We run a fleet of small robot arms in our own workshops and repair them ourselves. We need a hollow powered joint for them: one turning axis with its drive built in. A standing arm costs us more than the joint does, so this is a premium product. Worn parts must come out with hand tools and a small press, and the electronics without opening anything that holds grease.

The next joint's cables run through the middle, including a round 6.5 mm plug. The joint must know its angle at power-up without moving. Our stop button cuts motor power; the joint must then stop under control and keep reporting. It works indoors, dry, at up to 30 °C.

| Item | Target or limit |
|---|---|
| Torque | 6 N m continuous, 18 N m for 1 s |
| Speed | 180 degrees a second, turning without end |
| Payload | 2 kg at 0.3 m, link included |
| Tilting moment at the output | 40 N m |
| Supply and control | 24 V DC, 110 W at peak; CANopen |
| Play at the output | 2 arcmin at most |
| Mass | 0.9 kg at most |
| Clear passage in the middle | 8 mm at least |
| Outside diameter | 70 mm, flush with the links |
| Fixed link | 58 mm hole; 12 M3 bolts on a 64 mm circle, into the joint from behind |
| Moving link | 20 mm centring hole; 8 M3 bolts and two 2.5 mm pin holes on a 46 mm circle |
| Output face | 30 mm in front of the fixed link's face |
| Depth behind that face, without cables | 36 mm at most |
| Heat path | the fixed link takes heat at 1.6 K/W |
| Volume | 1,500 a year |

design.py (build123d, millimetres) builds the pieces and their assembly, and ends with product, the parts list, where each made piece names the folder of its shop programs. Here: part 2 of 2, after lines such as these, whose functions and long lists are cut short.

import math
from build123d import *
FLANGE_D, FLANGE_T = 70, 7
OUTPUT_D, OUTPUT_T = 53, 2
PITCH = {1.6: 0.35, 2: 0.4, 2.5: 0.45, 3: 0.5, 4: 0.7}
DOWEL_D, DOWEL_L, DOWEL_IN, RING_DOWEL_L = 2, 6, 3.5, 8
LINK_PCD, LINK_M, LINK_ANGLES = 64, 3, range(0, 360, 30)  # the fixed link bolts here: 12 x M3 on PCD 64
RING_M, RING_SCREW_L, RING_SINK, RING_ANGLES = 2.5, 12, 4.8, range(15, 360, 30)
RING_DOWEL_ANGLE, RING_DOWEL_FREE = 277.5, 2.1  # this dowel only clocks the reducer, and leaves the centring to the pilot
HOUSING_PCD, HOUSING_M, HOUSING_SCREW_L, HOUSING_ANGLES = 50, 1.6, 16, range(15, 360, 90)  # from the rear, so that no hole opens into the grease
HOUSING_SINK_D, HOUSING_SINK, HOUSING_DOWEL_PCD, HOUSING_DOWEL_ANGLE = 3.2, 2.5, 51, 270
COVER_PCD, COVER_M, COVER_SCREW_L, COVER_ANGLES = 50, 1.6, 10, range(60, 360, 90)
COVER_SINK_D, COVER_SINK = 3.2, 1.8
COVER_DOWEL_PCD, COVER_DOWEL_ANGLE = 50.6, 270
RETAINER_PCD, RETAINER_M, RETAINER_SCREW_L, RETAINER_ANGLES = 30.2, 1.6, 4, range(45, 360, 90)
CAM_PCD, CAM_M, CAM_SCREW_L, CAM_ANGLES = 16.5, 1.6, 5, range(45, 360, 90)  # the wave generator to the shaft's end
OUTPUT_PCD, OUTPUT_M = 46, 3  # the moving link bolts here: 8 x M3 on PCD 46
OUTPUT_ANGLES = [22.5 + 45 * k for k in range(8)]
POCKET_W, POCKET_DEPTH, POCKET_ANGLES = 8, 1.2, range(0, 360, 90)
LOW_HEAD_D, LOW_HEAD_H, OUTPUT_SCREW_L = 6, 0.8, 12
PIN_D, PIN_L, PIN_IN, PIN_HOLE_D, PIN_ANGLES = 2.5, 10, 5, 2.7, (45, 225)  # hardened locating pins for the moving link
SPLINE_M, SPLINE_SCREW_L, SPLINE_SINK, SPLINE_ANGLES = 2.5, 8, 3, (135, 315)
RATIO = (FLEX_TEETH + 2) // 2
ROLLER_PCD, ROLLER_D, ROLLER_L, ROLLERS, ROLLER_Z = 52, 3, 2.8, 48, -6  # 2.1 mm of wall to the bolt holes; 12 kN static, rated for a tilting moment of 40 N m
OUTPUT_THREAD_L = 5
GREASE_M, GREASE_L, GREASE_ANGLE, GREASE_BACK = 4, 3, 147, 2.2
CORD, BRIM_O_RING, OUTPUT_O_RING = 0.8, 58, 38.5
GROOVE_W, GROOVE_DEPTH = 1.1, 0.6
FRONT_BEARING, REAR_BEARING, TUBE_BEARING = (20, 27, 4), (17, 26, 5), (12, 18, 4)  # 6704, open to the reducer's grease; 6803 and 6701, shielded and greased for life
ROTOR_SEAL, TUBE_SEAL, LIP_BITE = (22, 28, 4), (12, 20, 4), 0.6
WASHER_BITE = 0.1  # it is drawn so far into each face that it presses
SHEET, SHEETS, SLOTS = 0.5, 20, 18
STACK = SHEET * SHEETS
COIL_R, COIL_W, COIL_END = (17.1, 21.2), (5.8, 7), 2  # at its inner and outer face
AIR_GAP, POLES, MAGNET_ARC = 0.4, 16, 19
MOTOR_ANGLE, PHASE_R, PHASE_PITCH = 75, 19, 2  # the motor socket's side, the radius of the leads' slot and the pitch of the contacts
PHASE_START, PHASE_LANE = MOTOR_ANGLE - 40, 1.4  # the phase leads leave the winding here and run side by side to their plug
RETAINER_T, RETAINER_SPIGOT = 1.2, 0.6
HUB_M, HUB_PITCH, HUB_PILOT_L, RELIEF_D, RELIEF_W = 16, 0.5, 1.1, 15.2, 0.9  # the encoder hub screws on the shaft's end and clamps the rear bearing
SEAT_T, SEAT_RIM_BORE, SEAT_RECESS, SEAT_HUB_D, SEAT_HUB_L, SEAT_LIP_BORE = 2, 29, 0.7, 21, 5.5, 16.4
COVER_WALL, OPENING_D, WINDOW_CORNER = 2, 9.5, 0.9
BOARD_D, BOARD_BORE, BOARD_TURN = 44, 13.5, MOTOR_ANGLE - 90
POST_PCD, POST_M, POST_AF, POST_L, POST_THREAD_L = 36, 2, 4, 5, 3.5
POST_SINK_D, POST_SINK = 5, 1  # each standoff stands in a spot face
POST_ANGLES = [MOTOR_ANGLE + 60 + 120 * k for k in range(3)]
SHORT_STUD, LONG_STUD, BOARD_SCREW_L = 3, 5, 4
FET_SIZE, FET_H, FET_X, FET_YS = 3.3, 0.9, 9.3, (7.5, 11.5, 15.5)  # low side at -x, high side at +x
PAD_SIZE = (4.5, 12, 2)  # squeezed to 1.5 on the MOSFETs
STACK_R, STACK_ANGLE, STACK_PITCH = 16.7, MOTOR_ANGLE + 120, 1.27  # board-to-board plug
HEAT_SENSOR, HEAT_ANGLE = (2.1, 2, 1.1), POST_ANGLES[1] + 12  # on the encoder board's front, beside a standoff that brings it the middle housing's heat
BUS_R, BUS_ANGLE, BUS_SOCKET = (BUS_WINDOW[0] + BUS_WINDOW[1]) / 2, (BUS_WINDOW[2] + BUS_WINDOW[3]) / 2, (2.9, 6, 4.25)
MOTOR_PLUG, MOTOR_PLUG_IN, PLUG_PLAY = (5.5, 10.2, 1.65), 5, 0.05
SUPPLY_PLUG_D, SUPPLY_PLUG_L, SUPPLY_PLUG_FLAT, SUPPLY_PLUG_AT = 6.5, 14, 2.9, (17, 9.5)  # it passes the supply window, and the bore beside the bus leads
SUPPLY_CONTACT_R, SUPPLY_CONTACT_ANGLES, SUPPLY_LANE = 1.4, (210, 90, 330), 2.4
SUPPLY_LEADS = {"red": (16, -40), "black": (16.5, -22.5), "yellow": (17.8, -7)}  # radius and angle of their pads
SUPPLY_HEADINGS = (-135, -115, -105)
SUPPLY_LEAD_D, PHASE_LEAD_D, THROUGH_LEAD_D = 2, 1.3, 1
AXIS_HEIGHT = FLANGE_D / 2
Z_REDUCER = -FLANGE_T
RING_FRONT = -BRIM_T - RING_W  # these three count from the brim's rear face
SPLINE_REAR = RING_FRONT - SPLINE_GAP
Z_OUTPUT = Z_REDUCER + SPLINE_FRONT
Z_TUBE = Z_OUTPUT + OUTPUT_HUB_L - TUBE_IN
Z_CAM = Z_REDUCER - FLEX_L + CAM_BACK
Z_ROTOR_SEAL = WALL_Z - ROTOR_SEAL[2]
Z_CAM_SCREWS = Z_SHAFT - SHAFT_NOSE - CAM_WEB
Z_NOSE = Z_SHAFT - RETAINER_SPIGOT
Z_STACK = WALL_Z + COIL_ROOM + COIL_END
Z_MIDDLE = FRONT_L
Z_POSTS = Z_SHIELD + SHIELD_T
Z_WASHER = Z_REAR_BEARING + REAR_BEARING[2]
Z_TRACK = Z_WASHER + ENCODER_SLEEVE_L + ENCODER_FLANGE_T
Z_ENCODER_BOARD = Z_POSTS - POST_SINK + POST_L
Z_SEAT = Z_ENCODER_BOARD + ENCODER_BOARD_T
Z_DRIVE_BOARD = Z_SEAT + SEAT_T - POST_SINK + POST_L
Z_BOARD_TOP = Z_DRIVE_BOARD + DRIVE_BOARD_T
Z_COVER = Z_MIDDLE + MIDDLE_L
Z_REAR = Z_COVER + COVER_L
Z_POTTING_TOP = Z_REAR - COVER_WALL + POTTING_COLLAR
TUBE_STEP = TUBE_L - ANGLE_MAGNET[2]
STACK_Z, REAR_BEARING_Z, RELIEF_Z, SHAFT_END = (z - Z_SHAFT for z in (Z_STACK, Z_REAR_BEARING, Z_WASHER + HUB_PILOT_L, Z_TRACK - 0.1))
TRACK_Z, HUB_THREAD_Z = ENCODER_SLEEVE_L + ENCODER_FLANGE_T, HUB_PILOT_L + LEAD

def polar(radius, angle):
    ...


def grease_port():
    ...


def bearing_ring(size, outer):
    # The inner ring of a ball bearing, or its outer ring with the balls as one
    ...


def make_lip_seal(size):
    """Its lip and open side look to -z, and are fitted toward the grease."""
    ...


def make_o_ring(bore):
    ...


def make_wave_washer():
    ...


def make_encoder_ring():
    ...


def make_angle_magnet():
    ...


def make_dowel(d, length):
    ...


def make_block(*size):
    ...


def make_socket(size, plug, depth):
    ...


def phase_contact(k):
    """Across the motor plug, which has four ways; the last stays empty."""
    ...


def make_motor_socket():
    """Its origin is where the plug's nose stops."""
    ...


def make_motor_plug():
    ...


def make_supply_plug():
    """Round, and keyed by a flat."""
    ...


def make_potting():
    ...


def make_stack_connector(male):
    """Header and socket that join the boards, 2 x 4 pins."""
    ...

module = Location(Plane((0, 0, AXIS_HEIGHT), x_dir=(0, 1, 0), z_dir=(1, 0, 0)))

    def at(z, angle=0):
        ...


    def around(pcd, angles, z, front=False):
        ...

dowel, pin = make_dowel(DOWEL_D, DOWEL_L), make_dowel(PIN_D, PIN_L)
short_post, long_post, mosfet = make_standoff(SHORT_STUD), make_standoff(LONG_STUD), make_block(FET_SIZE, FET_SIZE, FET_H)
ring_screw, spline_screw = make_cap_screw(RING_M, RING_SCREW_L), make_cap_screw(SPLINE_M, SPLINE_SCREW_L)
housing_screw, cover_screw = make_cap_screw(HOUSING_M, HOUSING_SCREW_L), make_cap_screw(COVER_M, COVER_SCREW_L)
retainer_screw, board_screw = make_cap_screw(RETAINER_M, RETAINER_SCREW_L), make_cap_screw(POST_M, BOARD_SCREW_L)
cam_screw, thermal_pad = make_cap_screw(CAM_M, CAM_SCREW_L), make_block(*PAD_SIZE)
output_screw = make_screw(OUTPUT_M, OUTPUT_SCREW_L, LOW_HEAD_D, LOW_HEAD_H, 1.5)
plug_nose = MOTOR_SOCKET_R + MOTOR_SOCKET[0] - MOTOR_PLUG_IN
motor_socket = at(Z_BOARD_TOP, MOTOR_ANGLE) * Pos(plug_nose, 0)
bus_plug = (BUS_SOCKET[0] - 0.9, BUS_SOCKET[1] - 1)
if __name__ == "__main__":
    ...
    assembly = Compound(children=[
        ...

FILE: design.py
        at(Z_SEAT + SEAT_RECESS) * bearing_ring(TUBE_BEARING, outer=True),  # Tube bearing outer ring-1
        at(Z_SEAT + SEAT_RECESS) * bearing_ring(TUBE_BEARING, outer=False),  # Tube bearing inner ring-1
        at(Z_WASHER - WASHER_BITE) * make_wave_washer(),  # Wave washer-1
        at(Z_ROTOR_SEAL) * make_lip_seal(ROTOR_SEAL),  # Rotor seal-1
        at(Z_CAM) * make_lip_seal(TUBE_SEAL),  # Tube seal-1
        at(Z_REDUCER - GROOVE_DEPTH + CORD / 2) * make_o_ring(BRIM_O_RING),  # Brim O-ring-1
        at(Z_OUTPUT + GROOVE_DEPTH - CORD / 2) * make_o_ring(OUTPUT_O_RING),  # Output O-ring-1
        at(Z_TRACK) * make_encoder_ring(),  # Encoder ring-1
        at(Z_TUBE + TUBE_STEP) * make_angle_magnet(),  # Angle magnet-1
        *[at(Z_BOARD_TOP, BOARD_TURN) * Pos(x, y) * mosfet for y in FET_YS for x in (FET_X, -FET_X)],  # MOSFET
        *[at(Z_REAR - COVER_WALL - PAD_SIZE[2], BOARD_TURN) * Pos(x, FET_YS[1]) * thermal_pad for x in (FET_X, -FET_X)],  # Thermal pad
        at(Z_BOARD_TOP) * make_potting(),  # Lead potting-1
        around(2 * STACK_R, [STACK_ANGLE], Z_SEAT)[0] * make_stack_connector(male=True),  # Encoder header-1
        around(2 * STACK_R, [STACK_ANGLE], Z_DRIVE_BOARD, front=True)[0] * make_stack_connector(male=False),  # Encoder socket-1
        around(POST_PCD, [HEAT_ANGLE], Z_ENCODER_BOARD, front=True)[0] * make_block(*HEAT_SENSOR),  # Heat sensor-1
        around(2 * BUS_R, [BUS_ANGLE], Z_BOARD_TOP)[0] * make_socket(BUS_SOCKET, bus_plug, 3),  # Bus socket-1
        motor_socket * make_motor_socket(),  # Motor socket-1
        motor_socket * Pos(0, 0, PLUG_PLAY) * make_motor_plug(),  # Motor plug-1
        Pos(SUPPLY_PLUG_AT[0] - SUPPLY_PLUG_L, SUPPLY_PLUG_AT[1], SUPPLY_PLUG_FLAT - AXIS_HEIGHT) * module * make_supply_plug(),  # Supply plug-1
        *[place * short_post for place in around(POST_PCD, POST_ANGLES, Z_POSTS - POST_SINK)],  # Short standoff
        *[place * long_post for place in around(POST_PCD, POST_ANGLES, Z_SEAT + SEAT_T - POST_SINK)],  # Long standoff
        *[place * board_screw for place in around(POST_PCD, POST_ANGLES, Z_BOARD_TOP)],  # Board screw
        *[place * cover_screw for place in around(COVER_PCD, COVER_ANGLES, Z_REAR - COVER_SINK)],  # Cover screw
        *[place * housing_screw for place in around(HOUSING_PCD, HOUSING_ANGLES, Z_COVER - HOUSING_SINK)],  # Housing screw
        *[place * retainer_screw for place in around(RETAINER_PCD, RETAINER_ANGLES, Z_NOSE - RETAINER_T, front=True)],  # Retainer screw
        *[place * cam_screw for place in around(CAM_PCD, CAM_ANGLES, Z_CAM_SCREWS, front=True)],  # Cam screw
        *[place * ring_screw for place in around(LINK_PCD, RING_ANGLES, Z_REDUCER + RING_FRONT + RING_SINK, front=True)],  # Reducer screw
        *[place * spline_screw for place in around(OUTPUT_PCD, SPLINE_ANGLES, Z_OUTPUT + SPLINE_SINK, front=True)],  # Spline screw
        *[place * output_screw for place in around(OUTPUT_PCD, POCKET_ANGLES, Z_OUTPUT - OUTPUT_T + POCKET_DEPTH, front=True)],  # Output screw
        *[place * pin for place in around(OUTPUT_PCD, PIN_ANGLES, Z_OUTPUT + PIN_IN, front=True)],  # Locating pin
        around(LINK_PCD, [RING_DOWEL_ANGLE], Z_REDUCER + DOWEL_IN, front=True)[0] * make_dowel(DOWEL_D, RING_DOWEL_L),  # Reducer dowel-1
        around(HOUSING_DOWEL_PCD, [HOUSING_DOWEL_ANGLE], Z_MIDDLE - DOWEL_IN)[0] * dowel,  # Dowel-1
        around(COVER_DOWEL_PCD, [COVER_DOWEL_ANGLE], Z_COVER - DOWEL_IN)[0] * dowel,  # Dowel-2
    ])

    def point(x, y, z):
        return [round(v, 2) for v in (module * Pos(x, y, z)).position]

    def copies(name, count):
        return [f"{name}-{k + 1}" for k in range(count)]

    def made(folder, material, finish, **more):
        return {"folder": folder, "material": material, "finish": finish, **more}

    def bought(name, material, finish, grams, **more):
        return {"bought": name, "material": material, "finish": finish, "grams": grams, **more}

    def thread(m, start, end, male=False, pitch=None):
        return {"male": male, "d": m, "pitch": pitch or PITCH[m], "from": list(start), "to": list(end)}

    def output_threads(m, angles):
        return [thread(m, (*polar(OUTPUT_PCD / 2, a), SPLINE_REAR), (*polar(OUTPUT_PCD / 2, a), SPLINE_REAR + OUTPUT_THREAD_L)) for a in angles]

    def standoff(stud, grams):
        threads = [thread(POST_M, (0, 0, 0), (0, 0, -stud), male=True), thread(POST_M, (0, 0, POST_L), (0, 0, POST_L - POST_THREAD_L))]
        return bought(f"male-female hexagon standoff M2 x {POST_L} + {stud}, {POST_AF} across flats, brass", "brass", "brass", grams, threads=threads)

    def from_front(*names, travel=40):
        return {"put": list(names), "from": [-1, 0, 0], "travel": travel}

    def from_rear(*names, travel=40):
        return {"put": list(names), "from": [1, 0, 0], "travel": travel}

    def supply_lead(k, colour):
        """Out of the strain relief, round a quarter circle toward its heading, down, and under the body to the plug."""
        (x, y), (u, v), (across, up) = polar(*SUPPLY_LEADS[colour]), polar(1, SUPPLY_HEADINGS[k]), polar(SUPPLY_CONTACT_R, SUPPLY_CONTACT_ANGLES[k])
        bend, floor, lane = 3.1 * SUPPLY_LEAD_D, SUPPLY_PLUG_FLAT + up, SUPPLY_PLUG_AT[1] + (k - 1) * SUPPLY_LANE
        start, half = Z_POTTING_TOP, bend / math.sqrt(2)
        return {"d": SUPPLY_LEAD_D, "finish": f"{colour} plastic", "through": [
            ["housing", point(x, y, Z_BOARD_TOP), [1, 0, 0]], ["housing", point(x, y, start), [1, 0, 0]],
            ["housing", point(x + u * (bend - half), y + v * (bend - half), start + half), [1, u, v]], ["housing", point(x + u * bend, y + v * bend, start + bend), [0, u, v]],
            ["housing", [start + bend, lane, floor + bend], [0, 0, -1]], ["housing", [start + half, lane, floor + bend - half], [-1, 0, -1]],
            ["housing", [start, lane, floor], [-1, 0, 0]], *[["housing", [SUPPLY_PLUG_AT[0] - inside, SUPPLY_PLUG_AT[1] + across, floor], [-1, 0, 0]] for inside in (0, 2)]]}

    def phase_lead(k, colour):
        """An S along the slot, which holds 4 mm of slack; then up through the drive board's notch, and inward to the plug."""
        lane, bend, start = PHASE_R - 0.5 - (k - 1) * PHASE_LANE, 3.1 * PHASE_LEAD_D, Z_STACK + STACK + COIL_END
        back, level, inward = plug_nose + MOTOR_PLUG[0], Z_BOARD_TOP + PLUG_PLAY + MOTOR_PLUG[2] / 2, polar(-1, MOTOR_ANGLE)
        turn, end = math.degrees(bend / lane), MOTOR_ANGLE + math.degrees(math.atan2(phase_contact(k), back + bend))
        in_line = lambda radius, z: point(*(Rot(0, 0, MOTOR_ANGLE) * Pos(radius, phase_contact(k), z)).position)
        return {"d": PHASE_LEAD_D, "finish": f"{colour} plastic", "through": [
            ["housing", point(*polar(lane, PHASE_START), start), [1, 0, 0]],
            *[["housing", point(*polar(lane, a), start + bend), [0, *polar(1, a + 90)]] for a in (PHASE_START + turn, end - turn)],
            ["housing", point(*polar(lane, end), start + 2 * bend), [1, 0, 0]], ["housing", in_line(back + bend, level - bend), [1, 0, 0]],
            *[["housing", in_line(back - inside, level), [0, *inward]] for inside in (0, 1.5)]]}

    def through_lead(y):
        return {"d": THROUGH_LEAD_D, "finish": "black plastic", "through": [
            ["housing", point(0.5, y, Z_OUTPUT - 12), [1, 0, 0]], ["housing", point(0.5, y, Z_REAR - 3), [1, 0, 0]],
            ["housing", point(1.6, y + 1.9, Z_REAR + 3), [1, 0.3, 0.7]], ["housing", point(3.4, y + 6, Z_REAR + 8), [1, 0.35, 0.8]]]}

    gearing = f"strain wave reducer, hat set 14 with crossed roller bearing, {RATIO} to 1, 7.8 N m"
    front_bearing, rear_bearing, tube_bearing = (f"ball bearing {n}, {d} x {outside} x {w}" for n, (d, outside, w) in ((6704, FRONT_BEARING), ("6803 ZZ", REAR_BEARING), ("6701 ZZ", TUBE_BEARING)))
    alloy, satin = "aluminium 6061-T6", "anodised aluminium"
    sheets, coils, magnets, mosfets = copies("Stator lamination", SHEETS), copies("Stator coil", SLOTS), copies("Rotor magnet", POLES), copies("MOSFET", 2 * len(FET_YS))
    yoke, pads, cam_screws = copies("Rotor lamination", SHEETS), copies("Thermal pad", 2), copies("Cam screw", len(CAM_ANGLES))
    reducer_set = ["Output bearing outer ring-1", "Output bearing inner ring-1", "Output bearing rollers-1", "Output seal-1", "Flexspline-1", "Circular spline-1"]
    centre, along = [0, 0, AXIS_HEIGHT], [1, 0, 0]
    product = {
        "name": "Robot joint motion module, size 70",
        "yearly": 1500,
        "part_of": "robot arm",
        "stands": False,
        "mounted": ["Front housing-1"],
        "pieces": {
            "Front housing": made("front_housing", alloy, satin),
            "Middle housing": made("middle_housing", alloy, satin),
            "Rear cover": made("rear_cover", alloy, satin),
            "Output flange": made("output_flange", alloy, satin),
            "Bearing retainer": made("bearing_retainer", alloy, satin),
            "Encoder hub": made("encoder_hub", alloy, satin, threads=[thread(HUB_M, (0, 0, HUB_THREAD_Z), (0, 0, TRACK_Z), pitch=HUB_PITCH)]),
            "Board seat": made("board_seat", alloy, satin),
            "Wire tube": made("wire_tube", "stainless steel 420", "stainless steel"),
            "Rotor shaft": made("rotor_shaft", "alloy steel 42CrMo4", "ground steel", threads=[thread(HUB_M, (0, 0, RELIEF_Z + RELIEF_W), (0, 0, SHAFT_END), male=True, pitch=HUB_PITCH)]),
            "Rotor lamination": made("rotor_lamination", "electrical steel M400-50A", "grey steel"),
            "Stator lamination": made("stator_lamination", "electrical steel M400-50A", "grey steel"),
            "Drive board": made("drive_board", "FR4", "black"),
            "Encoder board": made("encoder_board", "FR4", "green"),
            "Stator coil": bought("motor winding, 17 turns of enamelled copper wire 0.5, class F, on slot paper", "copper", "copper", 1.25),  # only the wire is bought; the maker winds it on the teeth
            "Rotor magnet": bought("arc magnet N42SH, 31.2 x 27 x 10, 19 degrees", "neodymium", "nickel", 0.75),
            "Rotor band": bought("glass-fibre banding tape 10 x 0.1, impregnated with epoxy, class F", "epoxy", "amber plastic", 0.2),
            "Output bearing outer ring": bought(gearing, "bearing steel", "black steel", 103),
            "Output bearing inner ring": bought(gearing, "bearing steel", "bright steel", 77, threads=output_threads(OUTPUT_M, [*OUTPUT_ANGLES, *POCKET_ANGLES]) + output_threads(SPLINE_M, SPLINE_ANGLES)),
            "Output bearing rollers": bought(gearing, "bearing steel", "bright steel", 8),
            "Output seal": bought(gearing, "rubber NBR", "black rubber", 1),
            "Flexspline": bought(gearing, "alloy steel", "bright steel", 27),
            "Circular spline": bought(gearing, "alloy steel", "bright steel", 57, threads=[thread(GREASE_M, grease_port().position, (grease_port() * Pos(0, 0, -GREASE_L - 0.6)).position)]),
            "Wave generator cam": bought(gearing, "alloy steel", "ground steel", 16),
            "Wave generator bearing": bought(gearing, "bearing steel", "bright steel", 10),
            "Grease plug": {"bought": f"ISO4026 M{GREASE_M}x{GREASE_L}", "finish": "blackened steel"},
            "Front bearing outer ring": bought(front_bearing, "bearing steel", "bright steel", 3.6),
            "Front bearing inner ring": bought(front_bearing, "bearing steel", "bright steel", 2.2),
            "Rear bearing outer ring": bought(rear_bearing, "bearing steel", "bright steel", 5),
            "Rear bearing inner ring": bought(rear_bearing, "bearing steel", "bright steel", 3),
            "Tube bearing outer ring": bought(tube_bearing, "bearing steel", "bright steel", 2),
            "Tube bearing inner ring": bought(tube_bearing, "bearing steel", "bright steel", 1.1),
            "Wave washer": bought("wave spring washer for bearing 6000, 25.6 x 21.4 x 0.3, 2.2 high, 36 N/mm", "spring steel", "bright steel", 0.37, flexible=True),
            "Rotor seal": bought("rotary shaft seal 22 x 28 x 4, nbr", "rubber NBR", "black rubber", 1.5),
            "Tube seal": bought("rotary shaft seal 12 x 20 x 4, nbr", "rubber NBR", "black rubber", 1.3),
            "Brim O-ring": {"bought": f"ORING {BRIM_O_RING}x{CORD}", "material": "rubber NBR"},
            "Output O-ring": {"bought": f"ORING {OUTPUT_O_RING}x{CORD}", "material": "rubber NBR"},
            "Encoder ring": bought("magnetic encoder ring 29 x 16 x 1, two tracks, 32 and 31 pole pairs", "bonded ferrite", "black plastic", 1.7),
            "Angle magnet": bought("ring magnet 11.8 x 10 x 3, magnetised across, neodymium N42SH", "neodymium", "nickel", 0.7),
            "MOSFET": bought("MOSFET CSD18543Q3A, 60 V 12 A, 3.3 x 3.3", "epoxy", "black plastic", 0.03),
            "Thermal pad": bought("thermal pad 12 x 4.5 x 2, 3 W/mK, self-adhesive", "silicone", "light blue silicone", 0.3),
            "Lead potting": bought("two-part epoxy potting compound, toughened", "epoxy", "black plastic", 0.6),
            "Encoder header": bought("pin header 2x4, 1.27 mm pitch, straight", "PBT-GF30", "black plastic", 0.08),
            "Encoder socket": bought("pin header, female 2x4, 1.27 mm pitch, 4.4 mm high", "PBT-GF30", "black plastic", 0.13),
            "Heat sensor": bought("temperature sensor TMP235, analogue, SC70", "epoxy", "black plastic", 0.01),
            "Bus socket": bought("board socket JST BM04B-SRSS-TB, 4 poles, keyed, 1 A", "PA6", "grey plastic", 0.1),
            "Motor socket": bought("board socket Molex Pico-Lock 205338-0004, 4 poles, 2 mm pitch, keyed, 5.5 A", "PA6", "black plastic", 0.25),
            "Motor plug": bought("crimp plug Molex Pico-Lock 205341, 4 poles, 2 mm pitch, keyed and latched, 5.5 A", "PA6", "white plastic", 0.2),
            "Supply plug": bought("round crimp plug, 3 poles, 6.5 mm across, keyed, 7 A", "PA6", "black plastic", 1),
            "Short standoff": standoff(SHORT_STUD, 0.58),
            "Long standoff": standoff(LONG_STUD, 0.62),
            "Board screw": {"bought": f"ISO4762 M{POST_M}x{BOARD_SCREW_L}"},
            "Cover screw": {"bought": f"ISO4762 M{COVER_M}x{COVER_SCREW_L}", "finish": "blackened steel"},
            "Housing screw": {"bought": f"ISO4762 M{HOUSING_M}x{HOUSING_SCREW_L}", "finish": "blackened steel"},
            "Retainer screw": {"bought": f"ISO4762 M{RETAINER_M}x{RETAINER_SCREW_L}", "finish": "blackened steel"},
            "Cam screw": {"bought": f"ISO4762 M{CAM_M}x{CAM_SCREW_L}", "finish": "blackened steel"},
            "Reducer screw": {"bought": f"ISO4762 M{RING_M}x{RING_SCREW_L}", "finish": "blackened steel"},
            "Spline screw": {"bought": f"ISO4762 M{SPLINE_M}x{SPLINE_SCREW_L}", "finish": "blackened steel"},
            "Output screw": bought("ultra-low-head socket screw M3 x 12", "alloy steel", "blackened steel", 0.75, threads=[thread(OUTPUT_M, (0, 0, 0), (0, 0, -OUTPUT_SCREW_L), male=True)]),
            "Locating pin": bought(f"hardened dowel pin ISO 8734, {PIN_D} m6 x {PIN_L}", "bearing steel", "bright steel", 0.38),
            "Reducer dowel": {"bought": f"ISO2338 {DOWEL_D}x{RING_DOWEL_L}"},
            "Dowel": {"bought": f"ISO2338 {DOWEL_D}x{DOWEL_L}"},
        },
        # The flexible bearing goes with the rotor as a whole, though its outer ring stays with the flexspline; the rollers stay with the housing
        "bodies": {
            "housing": ["Front housing-1"],
            "output": ["Output flange-1", "Wire tube-1", "Circular spline-1", "Output bearing inner ring-1", "Tube bearing inner ring-1", "Output O-ring-1", "Grease plug-1", "Angle magnet-1",
                       *copies("Output screw", len(POCKET_ANGLES)), *copies("Spline screw", len(SPLINE_ANGLES)), *copies("Locating pin", len(PIN_ANGLES))],
            "rotor": ["Rotor shaft-1", *yoke, *magnets, "Rotor band-1", "Wave generator cam-1", "Wave generator bearing-1", *cam_screws,
                      "Front bearing inner ring-1", "Rear bearing inner ring-1", "Tube seal-1", "Encoder hub-1", "Encoder ring-1"],
        },
        # Round seats are bonded with retaining compound. Screws, standoffs and the encoder hub are set with medium threadlocker, the grease plug with thread sealant.
        "joins": [
            [sheets[0], "Front housing-1", "glue"],  # the whole stack is bonded into its seat
            *[[a, b, "glue"] for a, b in zip(sheets, sheets[1:])],
            *[[coil, sheets[-1], "glue"] for coil in coils],  # wound tight and varnished to the whole stack
            *[[sheet, "Rotor shaft-1", "glue"] for sheet in yoke],
            *[[magnet, yoke[-1], "glue"] for magnet in magnets],  # each is bonded to the whole stack
            *[["Rotor band-1", magnet, "glue"] for magnet in magnets],
            *[[fet, "Drive board-1", "solder"] for fet in mosfets],
            ["Encoder ring-1", "Encoder hub-1", "glue"], ["Angle magnet-1", "Wire tube-1", "glue"],
            ["Front bearing inner ring-1", "Rotor shaft-1", "press"], ["Rear bearing inner ring-1", "Rotor shaft-1", "press"],
            ["Tube seal-1", "Wave generator cam-1", "press"], ["Rotor seal-1", "Front housing-1", "press"],  # the seals are sold oversize, and drawn as fitted
            ["Wire tube-1", "Output flange-1", "press"], ["Tube bearing outer ring-1", "Board seat-1", "glue"],
            *[[pin, "Circular spline-1", "press"] for pin in copies("Locating pin", len(PIN_ANGLES))],
            ["Reducer dowel-1", "Front housing-1", "press"], ["Dowel-1", "Front housing-1", "press"], ["Dowel-2", "Middle housing-1", "press"],  # m6 in H7, and shut in between blind holes
            ["Heat sensor-1", "Encoder board-1", "solder"], ["Encoder header-1", "Encoder board-1", "solder"], ["Encoder socket-1", "Drive board-1", "solder"], ["Bus socket-1", "Drive board-1", "solder"],
            ["Motor socket-1", "Drive board-1", "solder"], ["Motor plug-1", "Motor socket-1", "snap"], *[[pad, "Rear cover-1", "glue"] for pad in pads], ["Lead potting-1", "Drive board-1", "glue"],
        ],
        # J1 turns without end; the arm's controller limits it to what the arm's cables allow.
        # The encoder reads the rotor, and repeats every 3.56 degrees of J1. At power-up a Hall chip reads the magnet on the wire tube, about 20 mT,
        # within 1 degree after the works' calibration, and so tells which of the rotor's 101 turns it is: the joint knows its angle without moving.
        "joints": [
            {"name": "J1", "type": "hinge", "on": "housing", "moves": "output", "at": point(0, 0, Z_REDUCER + ROLLER_Z), "axis": along},
            {"name": "rotor", "type": "hinge", "on": "housing", "moves": "rotor", "at": centre, "axis": along},
        ],
        "couples": [{"follows": "rotor", "drive": "J1", "ratio": RATIO, "between": ["Wave generator bearing-1", "Circular spline-1"], "unit": True}],
        # 0.12 N m of the motor at 1.9 A give the rated torque, 0.29 N m at 4.7 A the peak, at 70 % efficiency and with the seals' drag.
        # Rated torque at full speed sheds 25 W, which would bring the housing to about 70 °C; from 50 °C at the heat sensor the drive slows down.
        # The drive works out the heat of winding and gear from current, speed and its thermistor, allows the peak for 2 s and then falls back.
        # The winding has no sensor. The holding brake is still to be designed, and the joint isn't released without it.
        "drives": [{"joint": "J1", "by": ["Stator coil-1", "Rotor magnet-1"], "rated": 6, "peak": 18, "speed": 180, "brake": False}],
        "tools": [{"on": "Output flange-1", "at": point(0, 0, Z_OUTPUT - OUTPUT_T), "payload_kg": 2}],
        # Rails: motor power, 24 V and 4.4 A at peak, on the red lead; logic, 24 V and 0.15 A, on the yellow; their return on the black; all 0.75 mm2, from the supply plug.
        # The arm's stop button cuts the red lead, and with it the bridge's power; controller and gate driver stay alive on the yellow.
        # The drive then brakes at rated current, within 0.1 s: from 27 V a chopper on the board burns the 1.5 J in two pulse resistors, 37 W together.
        # At rest it shorts the windings, against which the rated load creeps at 5 degrees a second at most; with both leads dead the joint can be turned back.
        # The motor rail has six 50 V ceramic capacitors, 60 uF, which keep its ripple under 1 V at peak and 40 kHz, and a surge diode that clamps at 45 V.
        # The fuses, the clamp for lowering a load in service and the bus's end resistors belong to the arm's supply and harness.
        # The drive board makes 5 V, 0.6 A, for the encoder, and from that 3.3 V, 0.3 A, for the controller, the Hall chip and the bus chip.
        # Motor: three MOSFET half bridges, through the motor socket, 5.5 A, and three phase leads of 0.5 mm2, 4.7 A at peak.
        # Encoder: the controller's SPI port, through the header between the boards. Hall chip: on the drive board, on the same port. Thermistor: beside the bridge.
        # Heat sensor: on the encoder board's 5 V; the controller reads its voltage through the same header.
        # CANopen comes in and goes on at the bus socket.
        # The thin black pair is the arm's bus to the next joint. It lies loose in the wire tube, and is drawn cut off at both ends, without its plugs
        "cables": [
            *[supply_lead(k, colour) for k, colour in enumerate(SUPPLY_LEADS)],
            *[phase_lead(k, colour) for k, colour in enumerate(("brown", "blue", "white"))],
            through_lead(-3.6), through_lead(-2.4),
        ],
        # For service, the cam unscrews at the front and the encoder hub at the rear; the rotor then leaves rearward, and frees its seal and bearings.
        "order": [
            {"put": ["Front housing-1"]},
            from_front("Reducer dowel-1"), from_rear("Dowel-1"), from_rear("Rotor seal-1"),
            {"group": "stator", "steps": [{"put": sheets[:1]}, *[from_rear(sheet, travel=10) for sheet in sheets[1:]], *[{"put": [coil], "in_place": "wound"} for coil in coils]]},
            from_rear("@stator"),
            from_front("Front bearing outer ring-1", "Front bearing inner ring-1"), from_front("Bearing retainer-1"), from_front(*copies("Retainer screw", len(RETAINER_ANGLES))),
            {"group": "rotor", "steps": [
                {"put": ["Rotor shaft-1"]}, *[from_rear(sheet, travel=25) for sheet in yoke], from_rear(*magnets, travel=25), {"put": ["Rotor band-1"], "in_place": "wound"},
                from_rear("Rear bearing outer ring-1", "Rear bearing inner ring-1")]},
            from_rear("@rotor"), from_rear("Wave washer-1"),
            {"group": "middle", "steps": [{"put": ["Middle housing-1"]}, from_rear("Dowel-2"), from_rear(*copies("Short standoff", len(POST_ANGLES)))]},
            from_rear("@middle"), from_rear(*copies("Housing screw", len(HOUSING_ANGLES))),
            {"group": "encoder wheel", "steps": [{"put": ["Encoder hub-1"]}, from_rear("Encoder ring-1")]},
            from_rear("@encoder wheel"),
            {"group": "reducer", "steps": [
                {"put": reducer_set}, from_front(*copies("Spline screw", len(SPLINE_ANGLES))), from_front(*copies("Locating pin", len(PIN_ANGLES))),
                {"put": ["Grease plug-1"], "from": [0, *polar(1, GREASE_ANGLE)], "travel": 15}, from_rear("Brim O-ring-1")]},
            from_front("@reducer"), from_front(*copies("Reducer screw", len(RING_ANGLES))),
            from_front("Wave generator cam-1", "Wave generator bearing-1"),  # into the flexspline's toothed mouth
            from_front(*cam_screws), from_front("Tube seal-1"), from_front("Output O-ring-1"),
            {"group": "output", "steps": [{"put": ["Output flange-1"]}, from_rear("Wire tube-1"), from_rear("Angle magnet-1")]},
            from_front("@output", travel=70), from_front(*copies("Output screw", len(POCKET_ANGLES))),
            {"group": "encoder board", "steps": [{"put": ["Encoder board-1"]}, from_rear("Encoder header-1"), from_front("Heat sensor-1")]},
            from_rear("@encoder board"),
            {"group": "seat", "steps": [{"put": ["Board seat-1"]}, from_front("Tube bearing outer ring-1", "Tube bearing inner ring-1")]},
            from_rear("@seat"), from_rear(*copies("Long standoff", len(POST_ANGLES))),
            {"group": "drive", "steps": [{"put": ["Drive board-1"]}, from_rear(*mosfets, "Bus socket-1", "Motor socket-1"), from_front("Encoder socket-1"),
                                         {"put": ["Lead potting-1"], "in_place": "poured"}]},
            from_rear("@drive"), from_rear(*copies("Board screw", len(POST_ANGLES))),
            {"put": ["Motor plug-1"], "from": [0, *polar(1, MOTOR_ANGLE)], "travel": MOTOR_PLUG_IN + 0.5},  # in open view, above the housing's rim
            from_rear("Supply plug-1"),  # it comes on the drive board's leads, and the cover is threaded over it
            {"group": "cover", "steps": [{"put": ["Rear cover-1"]}, from_front(*pads)]},
            from_rear("@cover"), from_rear(*copies("Cover screw", len(COVER_ANGLES))),
        ],
        "show": [{"move": {"J1": 180}, "seconds": 2}, {"move": {"J1": -90}, "seconds": 2.5}, {"move": {"J1": 0}, "seconds": 1.5}],
        "spec": {
            "grams": 780,
            "size": [None, FLANGE_D, FLANGE_D],
            "volts": 24,
            "watts": 110,  # at peak, where the drive caps it; 45 at rated load
            "mates": [["Front housing-1", f"PCD {LINK_PCD}"], ["Output flange-1", f"PCD {OUTPUT_PCD}"]],
            "loads": [
                {"joint": "J1", "newton_metres": 18},
                {"on": "Output flange-1", "newtons": 400, "way": [0, 0, -1], "at": point(0, 0, Z_REDUCER + ROLLER_Z - 100)},  # the bearing's rated tilting moment
            ],
        },
    }
